We build benches where people and machines load and pack small parts side by side. We want a collaborative robot arm with a two-finger gripper and a stand, sold as one product.

1. Six axes. Rated payload is 5 kg at the tool flange, gripper included, at a reach of 850 mm from the base axis.
2. Each joint turns 360° either way, as far as the links clear each other, at up to 180°/s.
3. It returns to a taught point within 0.1 mm.
4. The gripper opens to 85 mm and grips with at least 200 N. It holds flat-sided boxes, and wraps round bars of 60 mm.
5. If power fails, the arm stays up and the gripper keeps its part.
6. It works without a fence, to ISO 10218-1 and ISO/TS 15066.
7. Arm and gripper together weigh no more than 22 kg, so that one fitter can lift them.
8. The stand lifts the arm's foot at least 90 mm above the bench and stays within a 460 mm circle. The bench has holes for four M10 bolts, put in from below, on a 388 mm circle.
9. The arm's foot must also fit our machine plates: four M8 on a 132 mm circle, with two 8 mm dowels on the same circle.
10. The tool flange follows ISO 9409-1-50-4-M6, with an eight-pole M8 outlet giving 24 V at 0.6 A.
11. Our control cabinet supplies 48 V DC and a two-wire RS-485 bus. Typical draw is 200 W. The emergency stop is in the cabinet.
12. Protection is IP54.
13. We expect 3,000 a year. This is a middle-priced product: cost matters, but not ahead of safety or accuracy.

The designer's answer:

**What the shoulder has to lift**

The rating counts the gripper within the 5 kg. I load the arm harder, with 5 kg at the finger pads and the 0.9 kg gripper besides. I set upper arm and forearm at 425 and 392.25 mm. With the wrist stretched as well, the pads lie 1.07 m from the shoulder axis, so the part alone asks for 5 × 9.81 × 1.07 = 52 N m. With gripper and links I estimate 111 N m, to be confirmed by weighing. The part alone puts 5 × 9.81 × 0.25 = 12.3 N m on wrist 1 and 11.3 N m on wrist 2.

One joint size throughout would save tooling. But the large gear and motor weigh 2.05 kg against 0.54 kg for the small ones. Three more large sets in the wrist add about 38 N m at the shoulder, which brings it to 149 N m, almost the whole of its 150 N m peak. Small joints throughout fail at once, as they peak at 28 N m. So there are two sizes, three of each: 116 mm across for base, shoulder and elbow, 75 mm for the wrists.

**A joint without backlash, and with a hole through it**

A planetary gear with 5 arcminutes of play moves the tool 1.2 mm at 850 mm, against the 0.1 mm asked. I take hollow strain wave gears of 101 to 1, with crossed roller bearings that also carry the tilting load. At 180°/s the motor turns at 30 × 101 = 3,030 rpm, and it is wound for 3,100. At 70% efficiency, the 150 N m peak needs 150 / 101 / 0.7 = 2.1 N m from a 2.4 N m motor. A small joint needs 0.40 of its 0.42 N m, too close on an assumed efficiency, so its peak has to be measured.

Cables outside the arm would snag, and would need slack for two turns. I lead them through the middle, in a stainless tube that turns with the output. Its bore is 13 mm in the large joints and 8 mm in the small, and the bundle is about 5 mm. Power and bus pairs are laid up together and held on both sides of the joint, so the twist is spread over 170 mm or more and none reaches a plug. The tube also carries the 18-bit absolute encoder ring, which reads the output itself: one step is 0.02 mm at 850 mm.

**Holding when the power goes**

A friction brake needs a strong spring, and a coil that beats it all day. Instead, a light spring lifts a 5 mm pin into the path of a four-armed steel star on the motor shaft. A 6 W solenoid pushes the pin clear, then holds it on under 1 W. A rigid star would overload the gear when it stops dead, so disc springs pinch it between bronze washers. Four springs give 476 N: 2 × 0.12 × 476 × 14.5 mm × 101 is about 165 N m at the joint. That holds the 111 N m, and at a friction of 0.17 it is about 235 N m, under the gear's momentary limit of 284. The small joints slip at about 38 N m, but at 0.17 at about 54, their gear's whole limit, which their new brakes (item 5 below) must stay under.

The price is free play. If the pin rises under an arm, it has to wait for the next one, so the star turns up to 90°, or 0.9° at the joint. With shoulder, elbow and wrist 1 all at their worst, the load at full stretch can drop about 30 mm before the pins catch it, and further while the stars slip.

**Joining the links from inside the outline**

Screws outside the barrel would widen a large joint from 116 to about 132 mm. Ten M4 screws on a 100 mm circle stand loose in the next port instead. Their heads pass keyholes in the output flange, the joint is twisted 12°, and an open spanner tightens them through a 5 mm seam. At 235 N m and a friction of 0.15, each must clamp with 3.1 kN; an M4 of grade 10.9 gives more than 5. A split PTFE ring and a lipped rubber band then close the seam.

The links are aluminium tubes, 86 × 6 and 75 × 4 mm, with turned ends bonded and pinned in. At 235 N m the upper tube sees about 9 MPa at its bored end. Three times that at the pin holes, 27 MPa, is well under the 97 MPa or so that 6061-T6 bears in fatigue. Stiffness comes mostly from the gears and has to be measured.

**A grip that needs no current**

Each finger is a parallelogram for flat parts. A spring holds its outer link on a stop; when a round part blocks the inner link, the outer link leaves the stop and the tip curls round. One motor drives both cranks, so the fingers stay centred.

Plain gearing would need current in a standing motor for as long as it grips, and would drop the part without it. I use an M6 × 0.75 lead screw, whose bronze nut is a rack on both sides between two steel gear sectors. A grip of 235 N is 2 × 235 × 57.3 / 24, or about 1,125 N in the screw. At 27% efficiency that takes 0.5 N m, above the motor's 0.42 N m rating but only for about 0.2 s. The thread rises at 2.5° and holds down to a friction of 0.04. A common M6 × 1 rises at 3.4° and would need 0.05.

ISO/TS 15066 allows 140 N on a caught finger, and a full grip is well above that. So the gripper's board closes the fingers on 0.2 N m at most. That presses with 0.2 / 0.5 × 235 = 94 N near the shut end, and with 94 × 57.3 / 43.3 = 124 N wide open, where the lever is shorter. Only when the fingers have stopped at the part's taught width does the board give the full torque. A slicker screw adds to these forces: at a friction of 0.08 instead of 0.1, the 124 N become 146, so the torque must be set lower, by measuring. The swing of the rotor adds to them too. At 2,700 rpm it holds about 0.5 J, of which the screw passes 27%, or 0.135 J. A finger that gives 1 mm for 75 N takes √(2 × 0.135 × 75,000) = 142 N from that alone. So the board also closes the fingers slowly, at a speed to be set by measuring the force.

**Making 3,000 a year**

There are 9,000 housings of each size a year, enough for die casting in A380. Cores leave through both ends of the barrel and through the port, with 1° of draft and 0.5 mm left on the bored seats. The lids are moulded in PC-ABS. Stand and elbow piece are gravity die cast in A356, the elbow round a sand core. Base, flanges, tube ends and coupling are turned from 6061 or 7075, and the finger links are milled. Gears, frameless motors, bearings, encoders and solenoids are bought.

**Building and reaching it again**

Each module is built alone: the stator is bonded in, then rotor, gear and output flange go in from below, and brake, board and encoders from the lid's side. The arm is joined upward from the stand. Harnesses are threaded and plugged, the lids close on foam gaskets, and the gripper goes on last. Three screws open a lid to reach board, encoders and brake. The power plugs do not pass the cable tubes, so their housings go on after threading and must come off to change a joint.

**Against the brief**

1. Payload and reach: reach is met. With the tool pointing down, its axis gets to 918 mm. The payload is within the peaks, but 111 N m is above the gear's full-life 67, and wrists 1 and 2 are above their 7.8. Held there, a large gear would last (67 / 111)³, about a fifth of its rated life. The mean load of real cycles has to be worked out, then life tested; if the mean is above 67 or 7.8 N m, those joints need larger gears.
2. Travel and speed: the joints have no stops and allow ±360°. The folded forearm meets the shoulder first, so the controller limits the elbow. Speed is met by motor and ratio; speed under full load is to be tested.
3. Repeatability: to be tested.
4. Gripper: 85 mm is met at nominal size, 2 × (12.5 + 57.3 × cos 49° − 7.5). Near the shut end, where the lever is worst, the motor's rated 0.42 N m gives just under 200 N. The 200 N asked, and the 235 N, rest on its short overload and are to be tested. Wrapping is estimated to work from 49 mm; to be tested. Thinner bars are only pinched.
5. Power failure: missed by the arm. At rest it is held, but only after a drop that can reach 30 mm or more, and as long as the greased washers keep a friction above 0.08. How far a fast arm slips before it stops is to be tested. That drop is too much beside people: every joint but the base needs a dry spring-applied brake on its motor shaft instead of pin and star. Its torque and room have to be worked out, and its coil will warm the joint. The gripper keeps its part down to a screw friction of 0.04.
6. Work beside people: missed by the gripper and by the drop at a power failure, else to be tested. Contact is sensed from motor current, without torque sensors. A second processor on each drive board can cut the drive by itself; whether that reaches PL d, category 3, has to be worked out. The fingers close slowly, on a low torque; the torque and speed that keep them below the 140 N allowed, with a slick screw and the rotor's swing, are to be found by test. But a finger as thick as the taught part still gets 235 N, and the pads stay locked without current. The screw must turn back by hand; how to reach it between palm and motor, and how to tell a finger from a part as thin, have to be worked out and tested.
7. Mass: 18.4 + 0.9 = 19.3 kg as drawn, which leaves 2.7 kg under the 22 for the new brakes, the boots and any larger gears. Whether they keep within it has to be worked out. The stand adds an estimated 7 kg.
8. Stand: met, 105 mm high and 416 mm across, with M10 threads on the 388 mm circle.
9. Foot pattern: met, four M8 clearance holes and two for 8 mm dowels on the 132 mm circle.
10. Tool flange and outlet: met, with four M6 on a 50 mm circle, a 31.5 mm recess, and 24 V at 0.6 A on eight poles, but the gripper's own plug takes the outlet. Whether the buyer needs it free is still to be asked.
11. Supply: 200 W is 4.2 A, under a 6.3 A time-lag fuse. Typical draw is to be tested. The bus pair runs through to the tool board, and the emergency stop stays in the cabinet. The buyer must confirm that the cabinet gives 12 A for moments and absorbs braking energy.
12. IP54: the arm's lids, turning seams and cable entry are sealed, but its screwed metal faces have no gaskets; to be tested. The gripper misses it, because its palm is open round the cranks. It needs a rubber boot round each crank, whose room has to be worked out.
13. Cost: not costed; to be worked out for 3,000 a year.

The new brakes, the hand release and the boots are not in the model below yet, and all are needed before release, as is a way to tell a finger from a part.

design.py (build123d, millimetres) builds the pieces and their assembly, and ends with product, the parts list, where each made piece names the folder of its shop programs. Its other words: bodies: what moves as one, the first standing still; joins: how the copies of a body hold; joints: a tree, each at 0 in the pose drawn; stops: copies that meet at the end of a range; loops: pins that close a linkage; couples: gears, screws, belts and cables; followers: pushed along until they touch; springs: their two ends; order: each copy with the way it comes from, and how far; show: about six seconds of the product at work; stands: false if it is held, hung or bolted down; mounted: what a wall, door or bench holds; yearly: how many are made in a year; spec: the ratings, loads, sizes and flows of such a product; drives: what moves each axis; tools: tool points with their payload; harnesses: wires and cables with their ends, holds and runs, cut to length. Part 1 of 4:

FILE: design.py
"""Six-axis collaborative arm, 5 kg at 850 mm, with an 85 mm two-finger gripper, on a round riser."""

import math
from functools import cache, partial

from build123d import *


# ---- Axes and pose
SHOULDER_HEIGHT, UPPER_ARM, FOREARM = 89.2, 425, 392.25
WRIST_ASIDE, TOOL_REACH = 109.15, 82.3  # axis 5 beside axis 1; tool face below axis 5
LEAN, DIP, HAND_TURN = 25, 9, 5  # upper arm back from upright, forearm below level, hand about axis 6
RATIO = 101  # flexspline held, circular spline as output

# ---- Shop sizes
PITCH = {2: 0.4, 2.5: 0.45, 3: 0.5, 4: 0.7, 5: 0.8, 6: 1, 8: 1.25, 10: 1.5}
TAP_DRILL = {2: 1.6, 2.5: 2.05, 3: 2.5, 4: 3.3, 6: 5, 8: 6.8, 10: 8.5}
CLEAR = {2: 2.4, 2.5: 2.7, 3: 3.4, 4: 4.5, 6: 6.6, 8: 8.5}
SINK = 2.24  # ISO 10642 head, in diameters
EDGE = 0.3  # lead-in chamfers
SLIP, PORT_PLAY, BOND = 0.04, 0.1, 0.06  # play of a pilot, of a flange in its port, and of a bonded seat
DRAFT, STOCK = 1, 0.5  # die castings: degrees, and metal left for machining
TAPER = math.tan(math.radians(DRAFT))

# ---- What both joint sizes share
SEAM, SPOT = 0.15, 0.3  # between a port's rim and the flange's collar; spot face of the alignment screw
RING_ANGLES = [side * a for side in (1, -1) for a in range(30, 151, 30)]  # ten coupling screws, five a side
KEYHOLE_TWIST = 12
POST_ANGLES, BRAKE_ANGLE, READER_ANGLE = (60, 180, 300), 135, 240
LONG_POST, SHORT_POST, POST_M, POST_STUD, POST_FLATS = 15, 12, 3, 6, 5
BOARD_T, PLATE_T, STAR_T = 1.6, 1.21, 1.52
STAR_ARMS, STAR_TIP_W, STAR_BLEND, STAR_SETBACK = 4, 3.6, 10, 2.6  # the tips are set back from the brake pin's axis
RIB_W, WASHER_T, FRICTION_T, SHAFT_FLAT, WAVE_H, WAVE_PRESS = 7, 0.5, 0.91, 0.6, 0.9, 0.2
MOTOR_RING, OUTPUT_RING, SET_SCREW_ANGLE = (2, 3, 2, 3), (3, 5, 3, 4), 200  # encoder rings: thickness, height of the hub, set screw and its length
READER_T, MOTOR_READ_GAP, OUTPUT_READ_GAP = 2.5, 0.5, 1.5
GAP_SEAL_L, GAP_SEAL_PLAY, SEAL_SHOULDER, TUBE_LIP, TUBE_PRESS = 6, 0.4, 2, 1, 0.03
PIN_D, PIN_STEM, PIN_HEAD_D, PIN_HEAD_T, PIN_STROKE, PIN_BORE_DEPTH = 5, 16, 10, 2, 3, 21
PIN_DRILL, PIN_PLAY, PIN_BLEND, PIN_MOUTH_D, PIN_RIB_W = 4.8, 0.06, 0.5, 6.2, 8.5
SPRING_D, SPRING_WIRE, SPRING_FREE, SPRING_COILS = 4.5, 0.3, 9, 5  # 0.2 to 0.9 N
SOLENOID_L, SOLENOID_W, SOLENOID_H, SOLENOID_AXIS, SOLENOID_HOLES, SOLENOID_T = 20, 12, 11, 6.3, 10, 1.8
TAB_W, READER_HOLES, READER_WINDOW, READER_COLLAR, LEAD_DEPTH = 8, 14, 5, 0.8, 11
TIE_SLOT, TIE_BRIDGE, TIE_Y = (7.5, 1.5), 2.5, -5.3  # in the drive board, for the tie of the port's wires
PLATE_SLOTS, PLATE_SLOT_W, PLATE_TIE_ANGLE = (0.52, 0.74), 1.8, -22  # the encoder plate's slots, as shares of its radius
GASKET_T, GASKET_SQUEEZE, GASKET_W = 2, 0.55, 3.2  # closed-cell foam
LID_WALL, LID_DRAFT, LID_BEAD, LID_POCKET_D, LID_SEAT_T = 2.2, 2.5, 1.2, 7, 2
SLIDE_T, SLIDE_SPLIT, BAND_STRETCH, LIP_H, LIP_SQUEEZE = 1.2, 1, 0.25, 0.9, 0.3


class Module:
    """One size of joint. Its origin is where the port's axis (+x) meets the joint's (z); the lid is at +z, the output at -z."""

    def __init__(m, **sizes):
        vars(m).update(sizes)
        m.flange_t = m.pilot + m.collar
        m.face = m.end + m.gap + m.flange_t  # seating face of the output flange
        m.seat = m.offset - m.face  # floor of the port's recess
        m.rim = m.pilot - SEAM
        m.ring_z = -m.end  # flush, so that a spanner 4 thick has the whole gap
        m.spline_z = m.ring_z - m.spline_t
        m.gear_z = m.ring_z + m.roller_t + m.hat_t  # the gear's seat in the housing
        m.front_z = m.gear_z + m.plate_t  # top of the bearing plate
        m.floor_z = m.front_z + m.wall - STOCK
        m.stack_z = m.front_z + 1 + m.winding
        m.stack_top = m.stack_z + m.stack
        m.lead_z = m.stack_top + m.winding / 2
        m.roof_z = m.stack_top + m.winding + 1.5
        m.can_r = m.stator_d / 2 + m.wall
        m.shaft_d, m.bearing_d, m.bearing_w = m.bearing
        m.cam_d, m.hub_d = m.shaft_d - 1, m.shaft_d + 2.5
        m.bearing_z = (m.front_z - 0.5 - m.bearing_w, m.roof_z - 1)
        m.hub_z = m.bearing_z[1] + m.bearing_w + WAVE_H + 1.5
        m.board_z = m.boss_z + LONG_POST
        m.shaft_top = m.board_z - READER_T - MOTOR_READ_GAP
        m.disc_z = m.shaft_top - MOTOR_RING[0]  # motor encoder ring; its hub stands on the circlip
        m.clip_z = m.disc_z - MOTOR_RING[1] - m.clip[1]
        m.pinch_z = m.clip_z - m.pinch_n * m.pinch[2] - m.pinch[3] / 4  # nested disc springs, pressed by three quarters of their dish
        m.star_z = m.pinch_z - FRICTION_T - STAR_T
        m.brake_z = m.star_z - FRICTION_T  # the shaft's shoulder
        m.catch_z = m.star_z - PIN_STROKE  # the brake pin's seat
        m.seal_z = m.bearing_z[0] - SEAL_SHOULDER - m.seal[1]
        m.solenoid_z = m.star_z + PIN_HEAD_T
        m.plate_z = m.board_z + BOARD_T + m.mid_post
        m.post_top = m.plate_z + PLATE_T + SHORT_POST
        m.tube_top = round(m.plate_z) + 2
        m.tube_l = m.face - TUBE_LIP + m.tube_top
        m.read_r = m.encoder_d / 2 - 2.5
        m.slide_r, m.slide_w = m.ring_d / 2 + m.screw + 0.2, m.gap - 0.4  # the slide ring lies round the coupling screws' washers
        m.tube_bore = m.tube_d - 2 * m.tube_wall
        m.preload = (m.bearing_d - 4.5, m.bearing_d - 0.3, 0.4, WAVE_H)  # the rear bearing's wave washer


LARGE = Module(
    name="Large", r=58, offset=135.85, end=61, gap=5, collar=2.5, blend=7, mouth_z=57, slant=17,
    crown=68.5, dome=5, lid_r=55.5, lid_round=6, post_r=49, panel=None,
    wall=3.2, pilot=6, pilot_d=111, ring_d=100, screw=4, coupling_l=16, keyhole_d=8.8, align=3, align_l=8,
    size=25, gear_d=110, gear_pcd=102, gear_n=12, gear_l=30, roller_t=22, race_d=89, hat_t=3.5, teeth_d=63.5,
    spline_d=85, spline_t=8, spline_pcd=77, spline_pairs=6, spline_l=20,
    stator_d=85, gap_d=63, rotor_bore=51, stack=23, winding=5.5, lead_y=14, lead_d=8,
    plate_d=92, plate_t=3.5, cord=1, bearing=(25, 37, 7), bearing_name=6805, seal=(33, 4),
    shaft_bore=18, tube_d=16, tube_wall=1.5, brake_d=22, clip=(21, 1.2, 2.8, 4.2), encoder_d=40,
    pinch=(22.4, 34.6, 0.5, 0.7), pinch_n=4, friction_d=36, shaft_ring=(24.2, 1.2, 1.75), bore_ring=(38, 1.5, 2.3),
    press=0.03, boss_z=14.5, pin_r=46.5, star_w=17, mid_post=LONG_POST, board_r=53, board_flat=46.5, disc_r=30,
    motor_amps=9, feed_amps=4, lead_gauge=18, leads=(60, 32, 26),  # cut lengths for motor, solenoid and encoder
    sockets={  # x, y and turn on the drive board
        "tube power": (0, -38, 0), "tube bus": (-33, -17, 90), "port power": (35, -19, 90), "port bus": (33, -1, 90),
        "motor": (36, 13, 90), "brake": (-11, 42, 0), "encoder": (-19, -33, -30),
    },
)
SMALL = Module(
    name="Small", r=37.5, offset=94.65, end=43.5, gap=5, collar=2, blend=6, mouth_z=36.5, slant=16,
    crown=57.5, dome=2, lid_r=35.7, lid_round=4.5, post_r=29.5, panel=(15, 46),  # width and top of the lid's raised panel
    wall=2.8, pilot=5, pilot_d=71, ring_d=62, screw=3, coupling_l=12, keyhole_d=6.8, align=2.5, align_l=6,
    size=14, gear_d=70, gear_pcd=64, gear_n=8, gear_l=20, roller_t=14.5, race_d=53, hat_t=2.5, teeth_d=35.5,
    spline_d=50, spline_t=6, spline_pcd=44, spline_pairs=4, spline_l=16,
    stator_d=50, gap_d=35, rotor_bore=26, stack=14, winding=4, lead_y=9, lead_d=6,
    plate_d=57, plate_t=3.5, cord=1, bearing=(15, 24, 5), bearing_name=6802, seal=(21, 3),
    shaft_bore=11, tube_d=10, tube_wall=1, brake_d=14, clip=(13.4, 1, 2.1, 3.5), encoder_d=28,
    pinch=(14.3, 23.7, 0.4, 0.5), pinch_n=2, friction_d=25, shaft_ring=(14.4, 1.2, 1.75), bore_ring=(24.8, 1, 1.75),
    press=0.022, boss_z=7, pin_r=28.5, star_w=8, mid_post=SHORT_POST, board_r=33.5, board_flat=26, disc_r=18.5,
    motor_amps=1.5, feed_amps=2, lead_gauge=22, leads=(50, 23, 19),
    sockets={
        "tube power": (1, -25, 0), "tube bus": (-22, -11, 90), "port power": (19.8, -14, 90), "port bus": (17.5, -3, 90),
        "motor": (19, 7, 90), "brake": (-6, 26, 0), "encoder": (-14.5, -25, -30),
    },
)

# ---- Riser, base, tubes, elbow and tool flange
RISER_D, RISER_H = 416, 105
RISER_DRAFT = 1
RISER_WALL, RISER_TOP, RISER_RIB, RISER_RIB_H, RISER_RING, RISER_FEET_R, RISER_FOOT_W, POCKET_DRAFT = 6, 9, 5.5, 40, 17, 194, 19, 2
BASE_D, BASE_PCD, BASE_FOOT, BASE_LUG, BASE_DOWEL = 149, 132, 6, 11, 8  # four M8 on a 132 circle, two dowels
BASE_SEAT = SHOULDER_HEIGHT - LARGE.face
PORT_BORE, BASE_FLOOR, GLAND_Z, GLAND_X, GLAND_SEAT_W = 88, 1.8, 8, 58, 30
GLAND_M, GLAND_PITCH, GLAND_THREAD, GLAND_FLATS, GLAND_CORNERS, GLAND_H = 12, 1.5, 6, 14, 15.5, 19  # EN 62444
SUPPLY_CABLE_D, BUNDLE_R = 6.4, 2.5
UPPER_D, UPPER_WALL, UPPER_COLLAR, UPPER_NECK, UPPER_BLEND, UPPER_SINK, UPPER_SINK_D = 86, 6, 4, 14, 3, 1, 7.8
FORE_D, FORE_WALL, FORE_FLANGE_D, FORE_FLANGE_T, FORE_PCD, FORE_NECK, FORE_END = 75, 4, 95, 4.5, 85, 7, 13
SPIGOT, SPIGOT_WALL, FORE_PILOT_D, FORE_PILOT = 22, 3, 72, 4
TUBE_PIN_D, TUBE_PIN_L, TUBE_PIN_AT, TUBE_PIN_PLAY = 4, 8, 8, 0.1  # clocks each bonded flange to its tube
FORE_BORE = FORE_D - 2 * (FORE_WALL + SPIGOT_WALL)
MOUNT, MOUNT_TUNNEL = (4.5, 5, 10), (1.6, 4)  # cable tie mount: height, width, length
ELBOW_OUT = 60  # forearm face from the elbow's axis
ELBOW_STEP = LARGE.offset + SMALL.offset - WRIST_ASIDE - LARGE.face  # forearm's axis below the elbow's seat
ELBOW_WALL, ELBOW_RING = 4.5, 12
TOOL_FACE = TOOL_REACH - SMALL.face
TOOL_D, TOOL_STEP, TOOL_PCD, TOOL_RECESS_D, TOOL_RECESS, TOOL_DOWEL = 63, 6.5, 50, 31.5, 6, 6  # ISO 9409-1-50-4-M6
TOOL_SEAM_Z, TOOL_SEAM = -16, 0.5
TOOL_ROOM_D, TOOL_ROOM, TOOL_WELL_D, TOOL_WELL, TOOL_BOARD_PCD, INSULATOR_T = 52, 13.5, 39, 17.5, 45, 0.5
TOOL_SOCKET_Z, TOOL_SOCKET_X, TOOL_SOCKET_HOLES, TOOL_SOCKET_W = -6.5, 35.5, 16, 10

# ---- Gripper; z runs from the coupling toward the fingertips, x toward a finger
GRIP_TRAVEL = 46  # of the cranks, from 85 open to shut
COUPLING_D, COUPLING_T, COUPLING_RIM = 75, 14, 1.5
COUPLING_SEAT_D, COUPLING_ROOM_D, COUPLING_STEP, COUPLING_WELL_D, COUPLING_ROOM, COUPLING_FLOOR, COUPLING_PILOT = 70, 51, 7.2, 42, 9.5, 4.5, 4
BODY_H, BODY_TOP_D, BODY_ROUND, BODY_SCREW_X, BODY_SCREW_Y, BODY_SCREW_Z = 34, 68, 3, 12, 29, 13
BODY_BORE, BODY_DECK, INDEX_AT = 51, 29.5, (-30.5, 0)  # the index pin lets the gripper on one way only
PALM_W, PALM_T, PALM_TOP, PALM_LOBE = 52, 29, 78, 7
PALM_ROOM, PALM_ROOF, PALM_WINDOW, PALM_SCREW_X, PALM_SCREW_Y, PALM_DOWEL_X = 46, 76, (41, 69), 8.5, 11.7, 19
CRANK_AT, INNER_AT = (30.5, 55), (12.5, 61.5)
CRANK, CRANK_ANGLE, OUTER = 32, -7, 47.5  # the outer link stands square to the crank, on its stop
INNER = math.hypot(CRANK, OUTER)  # so that the finger is a parallelogram
INNER_ANGLE = CRANK_ANGLE + math.degrees(math.atan2(OUTER, CRANK))
KNUCKLE = (CRANK_AT[0] - INNER_AT[0], CRANK_AT[1] - INNER_AT[1])
LINK_R, CRANK_END_R, TONGUE, FORK, OUTER_W, INNER_W = 6, 5.7, 17.4, 17.8, 27, 39
INNER_FORK, INNER_THROAT, INNER_SHOULDER, INNER_MOUTH, OUTER_MOUTH = PALM_T + 0.4, 25, (27, 37), 10.5, 8
STOP = CRANK_END_R / math.cos(slope := math.asin((PALM_LOBE - CRANK_END_R) / CRANK)) + LINK_R * math.tan(slope)
TIP_W, TIP_T, TIP_FROM, TIP_L, PAD_T, TIP_SCREW_Y, TIP_SCREWS, DISTAL_H = 22, 5.5, 9.5, 35, 2, 16, 9, 21
PIVOT_D, BUSH_D, BUSH_L, DRIVE_PIN_D, DRIVE_PIN_R, GRIP_FIT = 5, 7, 4, 4, 12, 0.02
# The motor turns a lead screw, whose nut is a double rack between the cranks' sectors. A grip of 235 N is 1,125 N in the screw, 0.5 N m at the
# motor and 435 MPa on the flanks. The thread rises at 2.5 degrees, so that it holds the grip without current down to a friction of 0.04.
MODULE, SECTOR_TEETH, SECTOR_SPAN, SECTOR_T, BACKLASH, SECTOR_SLOT = 1.5, 32, 5, 10, 0.1, 17.5
RACK_W, RACK_T, RACK_L, RACK_ROUND, RACK_TEETH, RACK_PLAY = 16, 22, 18, 5, 4, 0.1
SECTOR_R = MODULE * SECTOR_TEETH / 2
RACK_X, RACK_TRAVEL = CRANK_AT[0] - SECTOR_R, SECTOR_R * math.radians(GRIP_TRAVEL)  # RACK_X: its pitch lines
RACK_Z = CRANK_AT[1] + RACK_TRAVEL / 2  # its middle, with the fingers open
PALM_BOSS = RACK_Z + RACK_L / 2  # its end stops flat on the palm there
SCREW_D, SCREW_PITCH, SCREW_FOOT, SCREW_TOP, SCREW_COLLAR_D, SCREW_COLLAR_Z, SCREW_FIT = 6, 0.75, 6.5, 72, 9, 34.5, 0.006
SCREW_BEARING, SCREW_BEARING_Z, SCREW_RING, SCREW_BOSS_D = (6, 17, 9), 23.5, (17.7, 1, 1.75), 22  # 30/6 and SB 17
NUT_M, NUT_Z, NUT_ROOM_D, KEY_W, KEY_L, KEY_Z, KEY_SEAT = 5, 12.5, 14, 2, 8, 19, 1.2  # key and keyways DIN 6885
HAND_STACK_Z, WINDING_ROOM_D, HALL_BOARD_T = BODY_DECK - 1 - SMALL.winding - SMALL.stack, 47.6, 2  # the motor has the wrists' frame size
SECTOR_GAP, COIL_GAP = SECTOR_T + 0.1, 8.1  # the crank's forks
COIL_R, COIL_WIRE, COIL_PITCH, COIL_TURNS, COIL_LEG, COIL_SLOT, LEG_HOLE, COIL_PRELOAD = 3.7, 1.2, 1.3, 4.75, 11, 5.2, 1.5, 30
HAND_BOARD_D, HAND_BOARD_FLAT, HAND_BOARD_Z, EAR_PCD, EAR_ANGLE, EAR_W = 50, 17, 0.2, 56, 45, 5.5
EAR_SEAT = HAND_BOARD_Z + BOARD_T
CONTACT_PITCH, CONTACT_HOLES, LEAD_Z, LEAD_HOLE = 3, 19, -4.2, 5.5
TOOL_DOWEL_DEPTH, KEY_DEPTH, PALM_DOWEL_DEPTH, BOLT_SEAT_D = 6.5, 4.2, 4.5, 11
LAMP_ANGLE, LAMP_Z, LAMP_D, LAMP_L = -50, 4, 3, 12  # status light
PLUG_R, PLUG_TAIL = 57, 14

# ---- Nets, in the order of their plugs' pins
GUARDED = "+12V_SAFE"  # behind the second channel's switch
POWER_NETS, FUSED_NETS, BUS_NETS, PHASE_NETS, BRAKE_NETS = ["+48V", "GND"], ["+48V_FUSED", "GND"], ["BUS_A", "BUS_B"], ["U", "V", "W"], [GUARDED, "BRAKE"]
ENCODER_NETS, HALL_NETS = ["+3V3", "GND", "SCK", "MISO", "MOSI", "CS"], ["+3V3", "GND", "HALL_1", "HALL_2", "HALL_3"]
TOOL_NETS, GRIPPER_NETS = ["TOOL_A", "TOOL_B", "IN_1", "IN_0", "+24V", "OUT_1", "OUT_0", "GND"], ["+24V", "GND", *BUS_NETS]
TOOL_SOCKETS = {"power": (-20, 0, 90), "bus": (-14, -14, 135), "tool": (7, 0, 90)}
TOOL_TIE_R, TOOL_TIE_ANGLE, TIE_HOLE, TIE_HOLES = 5, 202, 2.8, 6  # two holes in the tool board, for a cable tie
HAND_SOCKETS = {"motor": (4, -8.5, -90), "halls": (10, 8.5, -90)}

UP = (Align.CENTER, Align.CENTER, Align.MIN)
DOWN = (Align.CENTER, Align.CENTER, Align.MAX)
X, Y, Z = Vector(1, 0, 0), Vector(0, 1, 0), Vector(0, 0, 1)


# ======== Common features
def polar(r, angle):
    return r * math.cos(math.radians(angle)), r * math.sin(math.radians(angle))


def circle_of(d, angles):
    return [polar(d / 2, a) for a in angles]


def evenly(count, start=0):
    return [start + 360 * k / count for k in range(count)]


def corners(x, y):
    return [(x, y), (-x, y), (-x, -y), (x, -y)]


def swung(angle, *points):
    return [tuple(Vector(p).rotate(Axis.Z, angle))[:2] for p in points]


def chamfered(*outline):
    """A half section of (radius, z) corners; a third number chamfers that corner."""
    points = []
    for k, corner in enumerate(outline):
        here = Vector(corner[:2])
        sides = (outline[k - 1], outline[(k + 1) % len(outline)])
        points += [tuple(here + (Vector(s[:2]) - here).normalized() * corner[2])[:2] for s in sides] if len(corner) > 2 else [corner]
    return points


def turned(outline, rounds=()):
    """The half section revolved about z; rounds lists (corner, radius)."""
    with BuildPart() as body:
        with BuildSketch(Plane.XZ) as half:
            Polygon(*outline, align=None)
            for corner, radius in rounds:
                fillet(half.vertices().sort_by_distance((*outline[corner], 0))[0], radius)
        revolve(axis=Axis.Z)
    return body.part


def bore(d, depth):
    Cylinder(d / 2, depth, align=DOWN, mode=Mode.SUBTRACT)


def drilled_for(d, depth):
    return depth + 2 * PITCH[d]


def tapped(d, depth):
    bore(d, depth)
    bore(TAP_DRILL[d], drilled_for(d, depth))


def countersunk(d, depth):
    bore(CLEAR[d], depth)
    Cone(0, SINK * d / 2, SINK * d / 2, align=DOWN, mode=Mode.SUBTRACT)


def underside(z=0):
    """Holes placed here run up from z."""
    return Plane((0, 0, z), x_dir=X, z_dir=-Z)


def thread_depth(d, engaged):
    return round(engaged + 1.5 * PITCH[d] + 0.2, 1)


@cache
def make_ring(inner_d, outer_d, height):
    with BuildPart() as ring:
        with BuildSketch():
            Circle(outer_d / 2)
            Circle(inner_d / 2, mode=Mode.SUBTRACT)
        extrude(amount=height)
    return ring.part


def coupling_thread(m):
    return thread_depth(m.screw, m.coupling_l - m.flange_t - WASHER_T)


def port_holes(m, floor):
    """Ten threads in the floor of a port's recess, and the alignment screw's hole through its rim."""
    with Locations(floor):
        with Locations(*circle_of(m.ring_d, RING_ANGLES)):
            tapped(m.screw, coupling_thread(m))
        with Locations(Plane((m.r - SPOT, 0, m.pilot / 2), z_dir=X)):
            bore(m.align + 0.2, 3)
            Cylinder(m.align + 0.4, 3, align=UP, mode=Mode.SUBTRACT)


def alignment_thread(m):
    return thread_depth(m.align, m.align_l - (m.r - SPOT - m.pilot_d / 2))


def alignment_hole(m):
    with Locations(Plane((m.pilot_d / 2, 0, m.pilot / 2), z_dir=X)):
        tapped(m.align, alignment_thread(m))


@cache
def keyholes(m):
    with BuildSketch() as holes:
        for angle in RING_ANGLES:
            SlotArc(CenterArc((0, 0), m.ring_d / 2, angle, KEYHOLE_TWIST, mode=Mode.PRIVATE), CLEAR[m.screw])
            with Locations(polar(m.ring_d / 2, angle + KEYHOLE_TWIST)):
                Circle(m.keyhole_d / 2)
    return holes.sketch


def pilot_corners(m, collar):
    """The pilot that enters a port, and the bright collar behind it."""
    r = (m.pilot_d - PORT_PLAY) / 2
    return (r, 0, 0.5), (r, m.pilot), (m.r, m.pilot, EDGE), (m.r, m.pilot + collar, EDGE)


# ======== Standard parts
CAP_HEAD = {2: (3.8, 1.5), 2.5: (4.5, 2), 3: (5.5, 2.5), 4: (7, 3), 6: (10, 5), 8: (13, 6)}  # ISO 4762: head, key
BUTTON_HEAD = {2.5: (4.7, 1.4, 1.5), 3: (5.7, 1.65, 2)}  # ISO 7380: head, height, key
HEX_HEAD = {3: (5.5, 2), 4: (7, 2.8)}  # ISO 4017: across flats, height


def shank(d, length):
    return (0, -length), (d / 2, -length, 0.1 * d)


def with_socket(blank, key, top, depth):
    with BuildPart() as screw:
        add(blank)
        with BuildSketch(Plane.XY.offset(top)):
            RegularPolygon(key / 2, 6, major_radius=False)
        extrude(amount=-depth, mode=Mode.SUBTRACT)
    return screw.part


@cache
def make_cap_screw(d, length):
    head, key = CAP_HEAD[d]
    return with_socket(turned(chamfered(*shank(d, length), (d / 2, 0), (head / 2, 0), (head / 2, d, 0.1 * d), (0, d))), key, d, 0.55 * d)


@cache
def make_button_screw(d, length):
    head, high, key = BUTTON_HEAD[d]
    outline = chamfered(*shank(d, length), (d / 2, 0), (head / 2, 0), (head / 2, 0.2 * high), (0.4 * head, 0.7 * high), (0.62 * key, high), (0, high))
    return with_socket(turned(outline), key, high, 0.6 * high)


@cache
def make_sunk_screw(d, length):
    return with_socket(turned(chamfered(*shank(d, length), (d / 2, (1 - SINK) * d / 2), (SINK * d / 2, 0), (0, 0))), (d + 1) / 2, 0, 0.44 * d)


@cache
def make_set_screw(d, length):
    return with_socket(turned(chamfered(*shank(d, length), (d / 2, 0), (0, 0))), {2: 0.9, 3: 1.5}[d], 0, 0.4 * length)


@cache
def make_coupling_screw(m):
    """Hexagon screw with a captive washer."""
    d, (flats, high) = m.screw, HEX_HEAD[m.screw]
    with BuildPart() as screw:
        add(turned(chamfered(*shank(d, m.coupling_l - WASHER_T), (d / 2, 0), (d, 0), (d, WASHER_T), (0, WASHER_T))))
        with BuildSketch(Plane.XY.offset(WASHER_T)):
            RegularPolygon(flats / 2, 6, major_radius=False, rotation=30)
        extrude(amount=high)
    return screw.part


@cache
def make_nut(d, flats, high):
    with BuildPart() as nut:
        with BuildSketch():
            RegularPolygon(flats / 2, 6, major_radius=False)
            Circle(d / 2, mode=Mode.SUBTRACT)
        extrude(amount=high)
    return nut.part


@cache
def make_post(length):
    with BuildPart() as post:
        with BuildSketch():
            RegularPolygon(POST_FLATS / 2, 6, major_radius=False, rotation=30)
        extrude(amount=length)
        Cylinder(POST_M / 2, POST_STUD, align=DOWN)
        with Locations((0, 0, length)):
            bore(POST_M, POST_STUD + 1)
    return post.part


@cache
def make_dowel(d, length):
    return turned(chamfered((0, 0), (d / 2, 0, 0.1 * d), (d / 2, length, 0.1 * d), (0, length)))


def ball_track(d, outer_d, width, play):
    r, ball = (d + 0.32 * (outer_d - d)) / 2 + play, (outer_d - d) / 14
    return (r, 0), (r, width / 2 - ball), (r + ball, width / 2), (r, width / 2 + ball), (r, width)


@cache
def make_inner_ring(d, outer_d, width):
    return turned(chamfered((d / 2, 0, 0.15), *ball_track(d, outer_d, width, 0), (d / 2, width, 0.15)))


@cache
def make_outer_ring(d, outer_d, width):
    return turned(chamfered((outer_d / 2, 0, EDGE), (outer_d / 2, width, EDGE), *ball_track(d, outer_d, width, 0.03)[::-1]))


@cache
def make_wave_washer(inner_d, outer_d, thick, gap):
    """Three waves, drawn a little higher than its gap."""
    wave = (gap + 2 * WAVE_PRESS - thick) / 2
    rims = [Edge.make_spline([(*polar(d / 2, a), wave * (1 + math.cos(math.radians(3 * a)))) for a in evenly(24)], periodic=True) for d in (inner_d, outer_d)]
    with BuildPart() as washer:
        extrude(Face.make_surface_from_curves(*rims), amount=thick, dir=Z)
    return washer.part


@cache
def make_disc_spring(inner_d, outer_d, thick, dish):
    """Drawn a little higher than it is fitted."""
    rise = dish / 4 + WAVE_PRESS
    return turned([(inner_d / 2, rise), (outer_d / 2, 0), (outer_d / 2, thick), (inner_d / 2, rise + thick)])


@cache
def make_snap_ring(groove_d, thick, wide, in_bore=False):
    """Flat wire without lugs: DIN 9927 on a shaft, DIN 9928 in a bore."""
    inner_d = groove_d - 2 * wide * in_bore
    with BuildPart() as ring:
        add(make_ring(inner_d, inner_d + 2 * wide, thick))
        Box(groove_d, (3 if in_bore else 1) * wide, thick, align=(Align.MIN, Align.CENTER, Align.MIN), mode=Mode.SUBTRACT)
    return ring.part


@cache
def make_circlip(groove_d, thick, wide, lug):
    """DIN 471."""
    inner = groove_d / 2
    with BuildPart() as clip:
        with BuildSketch():
            with Locations((0, 0.2 * wide)):
                Circle(inner + 0.8 * wide)
            Rectangle(3 * lug, inner + lug, align=(Align.CENTER, Align.MAX))
            Circle(inner + lug - 0.1, mode=Mode.INTERSECT)
            Circle(inner, mode=Mode.SUBTRACT)
            Rectangle(lug, inner + lug, align=(Align.CENTER, Align.MAX), mode=Mode.SUBTRACT)
            with Locations(*[(x, -math.sqrt((inner + lug / 2) ** 2 - lug**2)) for x in (lug, -lug)]):
                Circle(lug / 4, mode=Mode.SUBTRACT)  # for the pliers
        extrude(amount=thick)
    return clip.part


@cache
def make_bush(inner_d, outer_d, length, collar_d, collar_t, flare=0.1):
    """A flanged bush; its collar stands on z = 0."""
    return turned(chamfered((inner_d / 2, -length), (outer_d / 2, -length, 0.2), (outer_d / 2, 0), (collar_d / 2, 0), (collar_d / 2, collar_t), (inner_d / 2, collar_t, flare)))


# ======== Joint module
def mouth(m, up=0):
    """The slanted plane on which the lid sits."""
    along = Vector(1, 0, math.tan(math.radians(m.slant)))
    return Plane((0, 0, m.mouth_z + up - m.r * along.Z), x_dir=along, z_dir=along.cross(Y))


def port(m):
    """The floor of the side port's recess, facing out, with x toward the alignment screw."""
    return Plane((m.seat, 0, 0), x_dir=Z, z_dir=X)


@cache
def tee(m):
    """Barrel and port of one diameter, blended along both creases, with a small flat where the blends meet."""
    r, blend, far = m.r, m.blend, 2 * m.r
    with BuildPart() as barrel:
        Cylinder(r, 2 * far, rotation=(0, 0, 180))
        with BuildSketch(Plane.XZ):
            Polygon((0, -blend), (far, -far - blend), (far, far + blend), (0, blend), align=None)
        extrude(amount=far, both=True, mode=Mode.SUBTRACT)
    with BuildPart() as branch:
        with BuildSketch(Plane.YZ):
            Circle(r)
        extrude(amount=far)
        with BuildSketch(Plane.XZ):
            Polygon((blend, 0), (blend + far, -far), (blend + far, far), align=None)
        extrude(amount=far, both=True, mode=Mode.INTERSECT)
    with BuildSketch(Plane.XZ.offset(r), Plane.XZ.offset(-r)) as flats:
        with BuildLine():
            RadiusArc((0, blend), (blend, 0), -blend)
            RadiusArc((blend, 0), (0, -blend), -blend)
            Line((0, -blend), (0, blend))
        make_face()
    skin = [f for f in barrel.faces() + branch.faces() if f.geom_type == GeomType.CYLINDER or f.center().length > far - 1]
    weights = (1, math.sqrt(0.5), 1)  # of a quarter circle
    for y, s in corners(r, 1):
        crease, arc = [Y * y, Vector(r, y, s * r), Vector(r, 0, s * r)], [Z * s * blend, Vector(), X * blend]
        skin.append(Face.make_bezier_surface([[p + q for q in arc] for p in crease], [[u * v for v in weights] for u in weights]))
    return Solid(Shell([*skin, *flats.sketch.faces()])).fix()


@cache
def housing_skin(m, stock):
    with BuildPart() as skin:
        add(tee(m))
        split(bisect_by=mouth(m), keep=Keep.BOTTOM)
        split(bisect_by=Plane.XY.offset(-m.end - stock), keep=Keep.TOP)
        split(bisect_by=port(m).offset(m.rim + stock), keep=Keep.BOTTOM)
    return skin.part


def barrel_room(m, foot):
    """Corners of the barrel's inside wall, from a foot to above the mouth."""
    return [(m.r - m.wall + TAPER * (z - m.mouth_z), z) for z in (foot, m.mouth_z + 10)]


def rib(inner_r, outer_r, width, height, draft=DRAFT):
    """A drafted rib along x with a round nose, hanging from z = 0."""
    with BuildPart() as web:
        with BuildSketch(Plane.XY.offset(-height)):
            with Locations(((inner_r + outer_r) / 2, 0)):
                SlotCenterToCenter(outer_r - inner_r, width + 2 * height * math.tan(math.radians(draft)))
        extrude(amount=height, taper=draft)
    return web.part


def gear_thread(m):
    return thread_depth(m.screw, m.gear_l - (m.roller_t + m.hat_t - m.screw))


def gear_boss_top(m):
    return m.gear_z + drilled_for(m.screw, gear_thread(m)) + 2


@cache
def lid_core(m):
    """The room on the lid's side, round the motor's can and the ribs that tie it to the barrel"""
    rear, hub_r = m.roof_z + m.wall, m.bearing_d / 2 + m.wall
    can = [(0, m.hub_z), (hub_r, m.hub_z), (hub_r + 1, rear), (m.can_r, rear), (m.can_r + TAPER * (rear - m.floor_z), m.floor_z)]
    with BuildPart() as core:
        add(turned([*can, *barrel_room(m, m.floor_z), (0, m.mouth_z + 10)], [(1, 1), (2, 1), (3, 2), (4, 1.5)]))
        for inner_r, top, width, angles in (
            (m.can_r, m.boss_z, RIB_W, POST_ANGLES),
            (m.pin_r, m.catch_z, PIN_RIB_W, [BRAKE_ANGLE]),
            (m.can_r - 1, gear_boss_top(m), 2 * m.screw - 0.4, evenly(m.gear_n)),
        ):
            with Locations(*[Location((0, 0, top), a) for a in angles]):
                add(rib(inner_r, m.r, width, top - m.floor_z + 1), mode=Mode.SUBTRACT)
    return core.part


@cache
def port_core(m):
    """The room in the port, between ten screw bosses, open to the barrel over a sill that backs the gear's screws"""
    inner, recess, top, sill = m.r - 4, m.pilot_d / 2 - STOCK, m.rim + STOCK, gear_boss_top(m)
    barrel = [(0, -m.end), (m.gear_d / 2 + m.wall, -m.end), (m.gear_d / 2 + m.wall, sill - 1), *barrel_room(m, sill), (0, m.mouth_z + 10)]
    with BuildPart() as core:
        with Locations(port(m)):
            add(turned([(0, -m.seat), (inner - TAPER * m.seat, -m.seat), (inner, STOCK), (recess - 0.3, STOCK), (recess, top), (0, top)]))
            with Locations(*[Location((0, 0, STOCK), a) for a in RING_ANGLES]):
                add(rib(m.ring_d / 2, m.r, 2 * m.screw + 0.4, m.seat), mode=Mode.SUBTRACT)
        add(turned(barrel), rotation=(0, 0, 180), mode=Mode.SUBTRACT)
    return core.part


def housing_bores(m):
    """(diameter, floor) from the output end: gear, bearing plate, stator, end winding, rear bearing, shaft."""
    return [
        (m.gear_d + SLIP, m.gear_z), (m.plate_d, m.front_z), (m.stator_d + BOND, m.stack_top),
        (m.stator_d - 2.4, m.bearing_z[1] + 0.5), (m.bearing_d + 0.02, m.hub_z - 1.5), (m.bearing_d - 5, m.hub_z),
    ]


def rib_core(m):
    """A pin that cores the foot of the brake's rib"""
    with BuildPart() as core:
        with Locations((*polar(m.gear_pcd / 2, BRAKE_ANGLE), m.gear_z - 1)):
            Cone(m.screw / 2, m.screw / 2 - 0.4, 3 * m.screw, align=UP)
    return core.part


@cache
def gear_core(m):
    outline, z = [(0, -m.end - STOCK)], -m.end - STOCK
    for d, floor in housing_bores(m):
        top = floor - STOCK * (floor < m.hub_z)
        outline += [(d / 2 - STOCK + 0.1, z), (d / 2 - STOCK - TAPER * (top - z), top)]
        z = top
    return turned([*outline, (0, z)]) + rib_core(m)


def housing_steps(m):
    steps, z = [(m.r, -m.end)], -m.end
    for d, floor in housing_bores(m):
        steps += [(d / 2, z, EDGE), (d / 2, floor + (floor == m.hub_z))]
        z = floor
    return chamfered(*steps)[1:]


def lead_hole(m):
    """The way out of the can for the motor's leads."""
    return Plane((m.can_r + 1, m.lead_y, m.lead_z - 1), z_dir=X)


@cache
def make_housing(m):
    with BuildPart() as housing:
        add(housing_skin(m, 0))
        add(lid_core(m), mode=Mode.SUBTRACT)
        add(port_core(m), mode=Mode.SUBTRACT)
        add(rib_core(m), mode=Mode.SUBTRACT)
        add(turned([(0, -m.end), *housing_steps(m), (0, m.hub_z + 1)]), mode=Mode.SUBTRACT)
        with Locations(port(m).offset(m.rim)):
            bore(m.pilot_d, m.rim)
        port_holes(m, port(m))
        with Locations(underside(m.gear_z)):
            with Locations(*circle_of(m.gear_pcd, evenly(m.gear_n))):
                tapped(m.screw, gear_thread(m))
        with Locations((0, 0, m.boss_z)):
            with Locations(*circle_of(2 * m.post_r, POST_ANGLES)):
                tapped(POST_M, POST_STUD + 1)
        with Locations((*polar(m.pin_r, BRAKE_ANGLE), m.catch_z)):
            bore(PIN_D, PIN_BORE_DEPTH)
            Cone(0, PIN_MOUTH_D / 2, PIN_MOUTH_D / 2, align=DOWN, mode=Mode.SUBTRACT)
        with Locations(lead_hole(m)):
            bore(m.lead_d, LEAD_DEPTH)
    return housing.part


@cache
def lid_body(m, wall):
    """The lid's outside, or with a wall, the room in it; it reaches below the mouth."""
    r, top = m.lid_r - wall, m.crown - wall
    edge = top - m.dome
    with BuildPart() as body:
        with BuildSketch(Plane.XZ) as half:
            with BuildLine():
                Polyline((0, top), (0, 0), (r + edge * math.tan(math.radians(LID_DRAFT)), 0), (r, edge))
                TangentArc((0, top), (r, edge), tangent=(1, 0))
            make_face()
            fillet(half.vertices().sort_by_distance((r, edge, 0))[0], m.lid_round - wall)
        revolve(axis=Axis.Z)
    return body.part


def mouth_oval(m, r, mode=Mode.ADD):
    Ellipse(r / math.cos(math.radians(m.slant)), r, mode=mode)


def lid_panel(m):
    """The flat that stands out of the lid's side over the solenoid."""
    (width, top), lean = m.panel, math.tan(math.radians(LID_DRAFT))
    with BuildPart() as panel:
        with BuildSketch():
            RectangleRounded(m.lid_r + (m.crown - m.dome) * lean + 0.3, width + 2 * top * lean, top * lean + 1, rotation=BRAKE_ANGLE, align=(Align.MIN, Align.CENTER))
        extrude(amount=top, taper=LID_DRAFT)
        fillet(panel.edges().group_by(Axis.Z)[-1], 0.8)
    return panel.part


@cache
def lid_shell(m):
    """The lid without its screw holes."""
    sit, on_posts = GASKET_T - GASKET_SQUEEZE, lambda z: [Location((0, 0, z), a) * Rot(180, 0, 0) for a in POST_ANGLES]
    with BuildPart() as room:
        add(lid_body(m, LID_WALL))
        with Locations(*on_posts(m.post_top)):
            add(rib(m.post_r, m.r, LID_POCKET_D + 3.2, 12), mode=Mode.SUBTRACT)
    with BuildPart() as lid:
        for up, r in ((0, m.r + LID_BEAD), (3, m.r + LID_BEAD - 0.1), (7, m.r - 7)):  # bead round the rim
            with BuildSketch(mouth(m, sit + up)):
                mouth_oval(m, r)
        loft(ruled=True)
        add(lid_body(m, 0))
        if m.panel:
            add(lid_panel(m))
        add(room.part, mode=Mode.SUBTRACT)
        split(bisect_by=mouth(m, sit), keep=Keep.TOP)
        with Locations(*on_posts(m.post_top + LID_SEAT_T)):
            add(rib(m.post_r, m.r + 2, LID_POCKET_D, 10, 2), mode=Mode.SUBTRACT)  # the screws' notches, open outward so that they drain
    return lid.part


@cache
def make_lid(m):
    with BuildPart() as lid:
        add(lid_shell(m))
        with Locations(*[(*p, m.post_top + LID_SEAT_T) for p in circle_of(2 * m.post_r, POST_ANGLES)]):
            bore(CLEAR[POST_M], LID_SEAT_T)
    return lid.part


@cache
def make_lid_gasket(m):
    with BuildPart() as gasket:
        with BuildSketch():
            mouth_oval(m, m.r + 0.5)
            mouth_oval(m, m.r + 0.5 - GASKET_W, Mode.SUBTRACT)
        extrude(amount=GASKET_T)
    return gasket.part


def spline_screws(m):
    return circle_of(m.spline_pcd, [a + side * 45 / m.spline_pairs for a in evenly(m.spline_pairs) for side in (1, -1)])


def output_flange_outline(m):
    """The cable tube is pressed in against a lip, in a seat that is bored together with the circular spline's."""
    floor, seat, hole, pocket = m.face + m.spline_z, (m.tube_d - TUBE_PRESS) / 2, m.tube_bore / 2, (m.spline_d + SLIP) / 2
    return chamfered((hole, 0), *pilot_corners(m, m.collar), (pocket, m.flange_t, EDGE), (pocket, floor), (seat, floor, EDGE), (seat, TUBE_LIP), (hole, TUBE_LIP))


@cache
def make_output_flange(m):
    with BuildPart() as flange:
        add(turned(output_flange_outline(m)))
        extrude(keyholes(m), amount=m.flange_t, dir=Z, mode=Mode.SUBTRACT)
        with Locations(underside()):
            with Locations(*spline_screws(m)):
                countersunk(m.screw, m.flange_t)
        alignment_hole(m)
    return flange.part


@cache
def make_slide_ring(m):
    """A split PTFE strip that closes the spanner gap."""
    with BuildPart() as ring:
        with BuildSketch(Plane.XZ):
            with Locations((m.slide_r, 0)):
                Rectangle(SLIDE_T, m.slide_w, align=Align.MIN)
        revolve(axis=Axis.Z, revolution_arc=360 - SLIDE_SPLIT)
    return ring.part


@cache
def make_band(m):
    """Holds the slide ring shut; a greased lip at each edge seals on the housing's end and on the flange's collar. z = 0 is its middle."""
    tip = m.gap / 2 + LIP_SQUEEZE
    half = [(m.r + 0.2, m.gap / 2 - 0.2), (m.r - 0.4, tip), (m.r - 0.75, tip), (m.r - 0.85, tip - LIP_H), (m.slide_r + SLIDE_T - BAND_STRETCH, tip - LIP_H)]
    return turned([*half, *[(r, -z) for r, z in half[::-1]]])


@cache
def make_flexspline(m):
    """The gear's hat: flange on z = 0, diaphragm and sleeve, without its teeth"""
    teeth, flange, low = m.teeth_d / 2 - 0.05, m.plate_d / 2 - 3, m.spline_z + 0.5 - m.gear_z
    with BuildPart() as hat:
        add(turned([(teeth - 0.5, low), (teeth, low), (teeth, -1.2), (flange, -1.2), (flange, -m.hat_t), (m.gear_d / 2, -m.hat_t), (m.gear_d / 2, 0), (flange, 0), (flange, -0.7), (teeth - 0.5, -0.7)]))
        with Locations(*circle_of(m.gear_pcd, evenly(m.gear_n))):
            bore(CLEAR[m.screw], m.hat_t)
    return hat.part


def raceway(m, play):
    r, mid = m.race_d / 2 - 1 + play, m.roller_t * 0.6
    return [(r, 0), (r, mid - 3), (r + 3, mid), (r, mid + 3)]


@cache
def make_roller_outer(m):
    with BuildPart() as ring:
        add(turned([*raceway(m, 0.03), (m.race_d / 2, m.roller_t), (m.gear_d / 2, m.roller_t), (m.gear_d / 2, 0)]))
        with Locations(underside()):
            with Locations(*circle_of(m.gear_pcd, evenly(m.gear_n))):
                bore(CLEAR[m.screw], m.roller_t)
                bore(CAP_HEAD[m.screw][0] + 1.5, m.screw)
    return ring.part


@cache
def make_roller_inner(m):
    inner = m.teeth_d / 2 + 1
    with BuildPart() as ring:
        add(turned([*raceway(m, 0), (m.race_d / 2 - 1, m.roller_t - 0.5), (inner, m.roller_t - 0.5), (inner, 0)]))
        with Locations(underside()):
            with Locations(*spline_screws(m)):
                bore(m.screw, 2.5 * m.screw)
    return ring.part


@cache
def make_circular_spline(m):
    with BuildPart() as ring:
        add(turned(chamfered((m.teeth_d / 2, 0), (m.spline_d / 2, 0, 0.5), (m.spline_d / 2, m.spline_t), (m.teeth_d / 2, m.spline_t))))
        with Locations(underside()):
            with Locations(*spline_screws(m)):
                bore(CLEAR[m.screw], m.spline_t)
    return ring.part


@cache
def make_wave_generator(m):
    inner, outer = m.cam_d / 2, m.teeth_d / 2 - 0.6
    return turned(chamfered((inner, 0), (outer, 0, EDGE), (outer, m.spline_t, EDGE), (inner, m.spline_t, 0.2)))


@cache
def make_stator(m):
    with BuildPart() as stack:
        add(make_ring(m.gap_d, m.stator_d, m.stack))
        with PolarLocations(m.gap_d / 2, 18):
            Box(2.4, 1.2, m.stack, align=UP, mode=Mode.SUBTRACT)  # slot mouths
    return stack.part


@cache
def make_windings(m, hall_board=0):
    inner, outer = m.gap_d / 2 + 1.3, m.stator_d / 2 - 2.2
    end = turned(chamfered((inner, 0), (outer, 0), (outer, m.winding, 1), (inner, m.winding, 1)))
    with BuildPart() as windings:
        with Locations(underside(), Plane.XY.offset(m.stack)):
            add(end)
        if hall_board:
            with Locations(underside(-m.winding)):
                add(make_ring(2 * inner + 2, 2 * outer - 2, hall_board))
    return windings.part


@cache
def make_rotor(m):
    return make_ring(m.rotor_bore, m.gap_d - 1.2, m.stack)


def rotor_hub_outline(m, stock=0):
    inner, seat = m.hub_d / 2 - stock, (m.rotor_bore - BOND) / 2
    return chamfered((inner, -2, EDGE), (seat + 1, -2, EDGE), (seat + 1, 0), (seat, 0), (seat, m.stack, 0.5), (inner, m.stack, EDGE))


@cache
def make_rotor_hub(m):
    return turned(rotor_hub_outline(m))


def shaft_seats(m):
    """The ground diameters under the wave generator, the bearings and the hub."""
    return m.cam_d + m.press, m.shaft_d + 0.01, m.hub_d + m.press


def motor_shaft_outline(m, stock=0):
    """From the wave generator up: seal and front bearing, hub, rear bearing, brake and encoder. A land in its bore keeps the gear's grease out"""
    (cam, journal, hub), inner, collar, brake = [d / 2 + stock for d in shaft_seats(m)], m.shaft_bore / 2, m.hub_d / 2 + 1, m.brake_d / 2
    low, front, land = m.spline_z + 0.5, m.bearing_z[0] + m.bearing_w, (m.tube_d + GAP_SEAL_PLAY) / 2
    return chamfered(
        (land, low, EDGE), (cam, low, EDGE), (cam, low + m.spline_t), (journal, low + m.spline_t, 0.2), (journal, front),
        (collar - 1, front), (collar - 1, front + 1), (collar, front + 1), (collar, m.stack_z - 2), (hub, m.stack_z - 2), (hub, m.bearing_z[1], EDGE),
        (journal, m.bearing_z[1]), (journal, m.brake_z, 0.1), (brake, m.brake_z), (brake, m.shaft_top, EDGE), (inner, m.shaft_top),
        (inner, low + GAP_SEAL_L), (land, low + GAP_SEAL_L - (inner - land) * math.tan(math.radians(20))),
    )


def shaft_grooves(m):
    """(floor diameter, from, to) for the front bearing's snap ring and for the brake's circlip."""
    return (m.shaft_ring[0], m.bearing_z[0] - m.shaft_ring[1], m.bearing_z[0] + 0.1), (m.clip[0], m.clip_z - 0.1, m.clip_z + m.clip[1])


@cache
def make_motor_shaft(m):
    with BuildPart() as shaft:
        add(turned(motor_shaft_outline(m)))
        for floor_d, start, end in shaft_grooves(m):
            with Locations((0, 0, start)):
                add(make_ring(floor_d, m.hub_d, end - start), mode=Mode.SUBTRACT)
        with BuildSketch(Plane.XY.offset(m.brake_z)):  # two flats drive the friction washers and take the encoder's set screw
            with PolarLocations(m.brake_d / 2, 2):
                Rectangle(2 * SHAFT_FLAT, m.brake_d)
        extrude(amount=m.shaft_top - m.brake_z, mode=Mode.SUBTRACT)
    return shaft.part


def o_ring_groove(m):
    """Floor diameter, width and middle."""
    return m.plate_d - 1.6 * m.cord, 1.3 * m.cord, m.plate_t / 2


def plate_groove(m):
    """From and to, for the snap ring over the front bearing."""
    top = m.bearing_z[0] + m.bearing_w - m.gear_z
    return top - 0.1, top + m.bore_ring[1]


def bearing_plate_outline(m):
    rim, seat, seal, hub = (m.plate_d - SLIP) / 2, (m.bearing_d - 0.01) / 2, m.seal[0] / 2, m.bearing_d / 2 + 2.5
    low, floor, top = m.seal_z - m.gear_z, m.bearing_z[0] - m.gear_z, plate_groove(m)[1] + 1.5
    return chamfered(
        (seal, low, EDGE), (hub, low, EDGE), (hub, 0), (rim, 0), (rim, m.plate_t, EDGE), (hub, m.plate_t), (hub, top, EDGE),
        (seat, top, EDGE), (seat, floor), (seal - 0.5, floor), (seal - 0.5, floor - SEAL_SHOULDER), (seal, floor - SEAL_SHOULDER),
    )


@cache
def make_bearing_plate(m):
    """Parts the greased gear from the motor, and its bearing takes the wave generator's thrust both ways; the flexspline's flange clamps it"""
    floor_d, width, middle = o_ring_groove(m)
    with BuildPart() as plate:
        add(turned(bearing_plate_outline(m)))
        with Locations((0, 0, middle - width / 2)):
            add(make_ring(floor_d, m.plate_d + 1, width), mode=Mode.SUBTRACT)
        with Locations((0, 0, plate_groove(m)[0])):
            Cylinder(m.bore_ring[0] / 2, m.bore_ring[1] + 0.1, align=UP, mode=Mode.SUBTRACT)
    return plate.part


@cache
def make_o_ring(m):
    with BuildPart() as ring:
        Torus((o_ring_groove(m)[0] + m.cord) / 2, m.cord / 2)
    return ring.part


@cache
def make_shaft_seal(m):
    lip, outer, high = m.shaft_d / 2, m.seal[0] / 2 + 0.05, m.seal[1]
    return turned(chamfered((lip, 0.5), (lip + 1, 0), (lip + 1.3, high - 1), (outer - 1, high - 1), (outer - 1, 0), (outer, 0, EDGE), (outer, high), (lip + 0.5, high)))


@cache
def make_friction_washer(m):
    with BuildPart() as washer:
        with BuildSketch():
            Circle(m.friction_d / 2)
        extrude(amount=FRICTION_T)
        with BuildSketch():
            Circle(m.brake_d / 2 + 0.05)
            Rectangle(m.brake_d - 2 * SHAFT_FLAT + 0.1, m.friction_d, mode=Mode.INTERSECT)
        extrude(amount=FRICTION_T, mode=Mode.SUBTRACT)
    return washer.part

@cache
def make_brake_star(m):
    """Four light arms reach into the path of the pin's head, and give as they strike it.

    Disc springs pinch the star between two bronze washers, so that it slips under a hard stop.
    The springs give 476 N (large) and 162 N (small) on the flat of their curve. At a friction of 0.12 the joint slips at 165 and 38 N m,
    and at 0.17 still under the gears' momentary limits of 284 and 54 N m.
    """
    hub, tip = m.friction_d / 2, m.pin_r - STAR_SETBACK
    with BuildPart() as star:
        with BuildSketch() as flat:
            Circle(hub)
            with PolarLocations(0, STAR_ARMS, 180 / STAR_ARMS):  # aslant to the strip's grain
                Polygon((0, -m.star_w / 2), (tip, -STAR_TIP_W / 2), (tip, STAR_TIP_W / 2), (0, m.star_w / 2), align=None)
            fillet(flat.vertices().group_by(SortBy.DISTANCE)[0], STAR_BLEND)
            fillet(flat.vertices().group_by(SortBy.DISTANCE)[-1], 1)
            Circle(m.brake_d / 2 + 0.05, mode=Mode.SUBTRACT)
        extrude(amount=STAR_T)
    return star.part


def brake_pin_outline(stock=0):
    stem = (PIN_D - PIN_PLAY) / 2 + stock
    return chamfered((0, -PIN_STEM), (stem, -PIN_STEM, 0.2), (stem, 0), (PIN_HEAD_D / 2, 0), (PIN_HEAD_D / 2, PIN_HEAD_T), (0, PIN_HEAD_T))


PIN_ROUNDS = [(3, PIN_BLEND)]  # under the head


@cache
def make_brake_pin():
    """When it is set, 13 of its stem stay in the housing."""
    return turned(brake_pin_outline(), PIN_ROUNDS)


@cache
def make_brake_spring():
    return make_ring(SPRING_D - 2 * SPRING_WIRE, SPRING_D, PIN_BORE_DEPTH - PIN_STEM)


SOLENOID_SCREWS = [(SOLENOID_L + side * SOLENOID_HOLES) / 2 for side in (-1, 1)]


@cache
def make_solenoid():
    """Open frame and coil; the plunger runs along z, the frame's base faces -x."""
    with BuildPart() as frame:
        with Locations((SOLENOID_H / 2 - SOLENOID_AXIS, 0, SOLENOID_L / 2)):
            Box(SOLENOID_H, SOLENOID_W, SOLENOID_L)
            with Locations((SOLENOID_T, 0, 0)):
                Box(SOLENOID_H, SOLENOID_W, SOLENOID_L - 2, mode=Mode.SUBTRACT)
        Cylinder(4, SOLENOID_L, align=UP)
        with Locations((0, 0, SOLENOID_L)):
            bore(4.1, 0.7 * SOLENOID_L)
            bore(1.6, SOLENOID_L)
        with Locations(*[Plane((-SOLENOID_AXIS, 0, z), z_dir=-X) for z in SOLENOID_SCREWS]):
            bore(2, SOLENOID_T)
    return frame.part


@cache
def make_plunger():
    """Drawn switched on: its rod holds the brake pin down."""
    return turned([(0, -PIN_STROKE), (0.75, -PIN_STROKE), (0.75, 0.3 * SOLENOID_L), (2, 0.3 * SOLENOID_L), (2, SOLENOID_L + 3), (0, SOLENOID_L + 3)])


def set_screw_seat(seat_d, ring):
    _, hub, _, length = ring
    return Plane((seat_d / 2 + length, 0, -hub / 2), z_dir=X)


@cache
def make_encoder_ring(m, seat_d, ring):
    """A close sliding fit; a set screw holds its hub, so that the reading gap can be set and the board or brake under it changed."""
    thick, hub, screw, length = ring
    with BuildPart() as disc:
        add(make_ring(seat_d + 0.02, m.encoder_d, thick))
        with Locations((0, 0, -hub)):
            add(make_ring(seat_d + 0.02, seat_d + 2 * length, hub))
        with Locations(set_screw_seat(seat_d, ring)):
            bore(screw, length + 1)
    return disc.part


@cache
def make_motor_reader():
    with BuildPart() as head:
        Box(7, 10, READER_T, align=DOWN)
    return head.part


@cache
def make_output_reader():
    with BuildPart() as head:
        with Locations((1.5, 0, 0)):
            Box(10, READER_HOLES + 5, 1, align=UP)
        Box(READER_WINDOW - 1, READER_WINDOW - 1, PLATE_T + 1, align=DOWN)  # sensor
        with Locations((4.5, 0, 1)):
            Box(4, 8, 3, align=UP)  # socket
        with Locations((0, READER_HOLES / 2, 1), (0, -READER_HOLES / 2, 1)):
            bore(2.2, 1)
    return head.part


@cache
def make_drive_board(m):
    with BuildPart() as board:
        with BuildSketch() as flat:
            Circle(m.board_r)
            with Locations((m.board_flat, 0)):
                Rectangle(m.r, 2 * m.r, align=(Align.MIN, Align.CENTER), mode=Mode.SUBTRACT)  # wires come up from the port here
            with PolarLocations(m.pin_r - SOLENOID_AXIS - 4, 1, BRAKE_ANGLE):
                Rectangle(m.r, SOLENOID_W + 2, align=(Align.MIN, Align.CENTER), mode=Mode.SUBTRACT)
            fillet(flat.vertices(), 1)
            Circle(m.tube_d / 2 + 1, mode=Mode.SUBTRACT)
            with Locations((m.board_flat - TIE_BRIDGE - TIE_SLOT[1] / 2, TIE_Y)):
                SlotOverall(*TIE_SLOT, rotation=90, mode=Mode.SUBTRACT)
            with Locations(*circle_of(2 * m.post_r, POST_ANGLES)):
                Circle(POST_M / 2 + 0.1, mode=Mode.SUBTRACT)
        extrude(amount=BOARD_T)
    return board.part


def tab_sizes(m):
    """Where the solenoid's tab starts to bend, and how far it hangs below the plate."""
    return m.pin_r - SOLENOID_AXIS - 2 * PLATE_T, m.plate_z - m.solenoid_z - 1.5


def reader_screws(m):
    return swung(READER_ANGLE, (m.read_r, READER_HOLES / 2), (m.read_r, -READER_HOLES / 2))


@cache
def encoder_plate_face(m, tab_end):
    """Three arms to the posts and a fourth for the solenoid; arc slots let the middle follow the cable tube."""
    tip, outline = m.post_r + 3.6, []
    for a in POST_ANGLES:
        outline += [polar(m.disc_r, a - 20), *swung(a, (tip, -3.8), (tip, 3.8)), polar(m.disc_r, a + 12), polar(m.disc_r, a + 45)]
        if a < BRAKE_ANGLE:
            outline += swung(BRAKE_ANGLE, *[(x, y * TAB_W / 2) for x, y in ((m.disc_r - 2, -1), (tab_end, -1), (tab_end, 1), (m.disc_r - 2, 1))])
        else:
            outline.append(polar(m.disc_r, a + 75))
    with BuildSketch() as flat:
        Polygon(*outline, align=None)
        fillet([flat.vertices().sort_by_distance((*p, 0))[0] for p in outline[:5] + outline[9:]], 3)
        Circle(m.tube_d / 2 + 1, mode=Mode.SUBTRACT)
        for share in PLATE_SLOTS:
            for start in (-55, 70):
                SlotArc(CenterArc((0, 0), share * m.disc_r, start, 100, mode=Mode.PRIVATE), PLATE_SLOT_W, mode=Mode.SUBTRACT)
        with PolarLocations(m.read_r, 1, READER_ANGLE):
            RectangleRounded(READER_WINDOW, READER_WINDOW, 0.7, mode=Mode.SUBTRACT)
        with Locations(*circle_of(2 * m.post_r, POST_ANGLES)):
            Circle(POST_M / 2 + 0.1, mode=Mode.SUBTRACT)
    return flat.sketch


@cache
def make_encoder_plate(m):
    start, hang = tab_sizes(m)
    side = Plane.XZ.rotated((0, 0, BRAKE_ANGLE))
    with BuildPart() as plate:
        extrude(encoder_plate_face(m, start), amount=PLATE_T, dir=Z)
        with BuildSketch(side):
            with Locations((start, -PLATE_T)):
                Circle(2 * PLATE_T)
                Circle(PLATE_T, mode=Mode.SUBTRACT)
                Rectangle(5, 5, align=Align.MIN, mode=Mode.INTERSECT)
            with Locations((start + PLATE_T, -hang)):
                Rectangle(PLATE_T, hang - PLATE_T, align=Align.MIN)
        extrude(amount=TAB_W / 2, both=True)
        with Locations(*[Plane((*polar(start, BRAKE_ANGLE), m.solenoid_z + z - m.plate_z), z_dir=-side.x_dir) for z in SOLENOID_SCREWS]):
            bore(CLEAR[2], 3 * PLATE_T)
        with Locations(*[(*p, PLATE_T) for p in reader_screws(m)]):
            Cylinder(1 + PLATE_T / 2, PLATE_T + READER_COLLAR, align=DOWN)  # drawn collar
            bore(2, PLATE_T + READER_COLLAR)
    return plate.part


def cable_tube_outline(m, stock=0):
    """Ground outside, as it carries the output encoder's ring."""
    inner, outer = m.tube_bore / 2, m.tube_d / 2 + stock
    return chamfered((inner, 0), (outer, 0, EDGE + stock), (outer, m.tube_l, EDGE + stock), (inner, m.tube_l))


@cache
def make_cable_tube(m):
    return turned(cable_tube_outline(m))


# ======== Riser, base, tubes, elbow and tool flange
BASE_BOLTS, BASE_DOWELS = circle_of(BASE_PCD, evenly(4, 45)), circle_of(BASE_PCD, evenly(2, 90))
RISER_FEET = circle_of(2 * RISER_FEET_R, evenly(4, 45))
BASE_PORT = Plane((0, 0, BASE_SEAT), x_dir=-X, z_dir=Z)  # its alignment screw lies opposite the gland


def riser_drum(stock):
    r, top, lean = RISER_D / 2, RISER_H + stock, math.tan(math.radians(RISER_DRAFT))
    return turned([(0, top), (0, -stock), (r + lean * stock, -stock), (r - lean * top, top)])
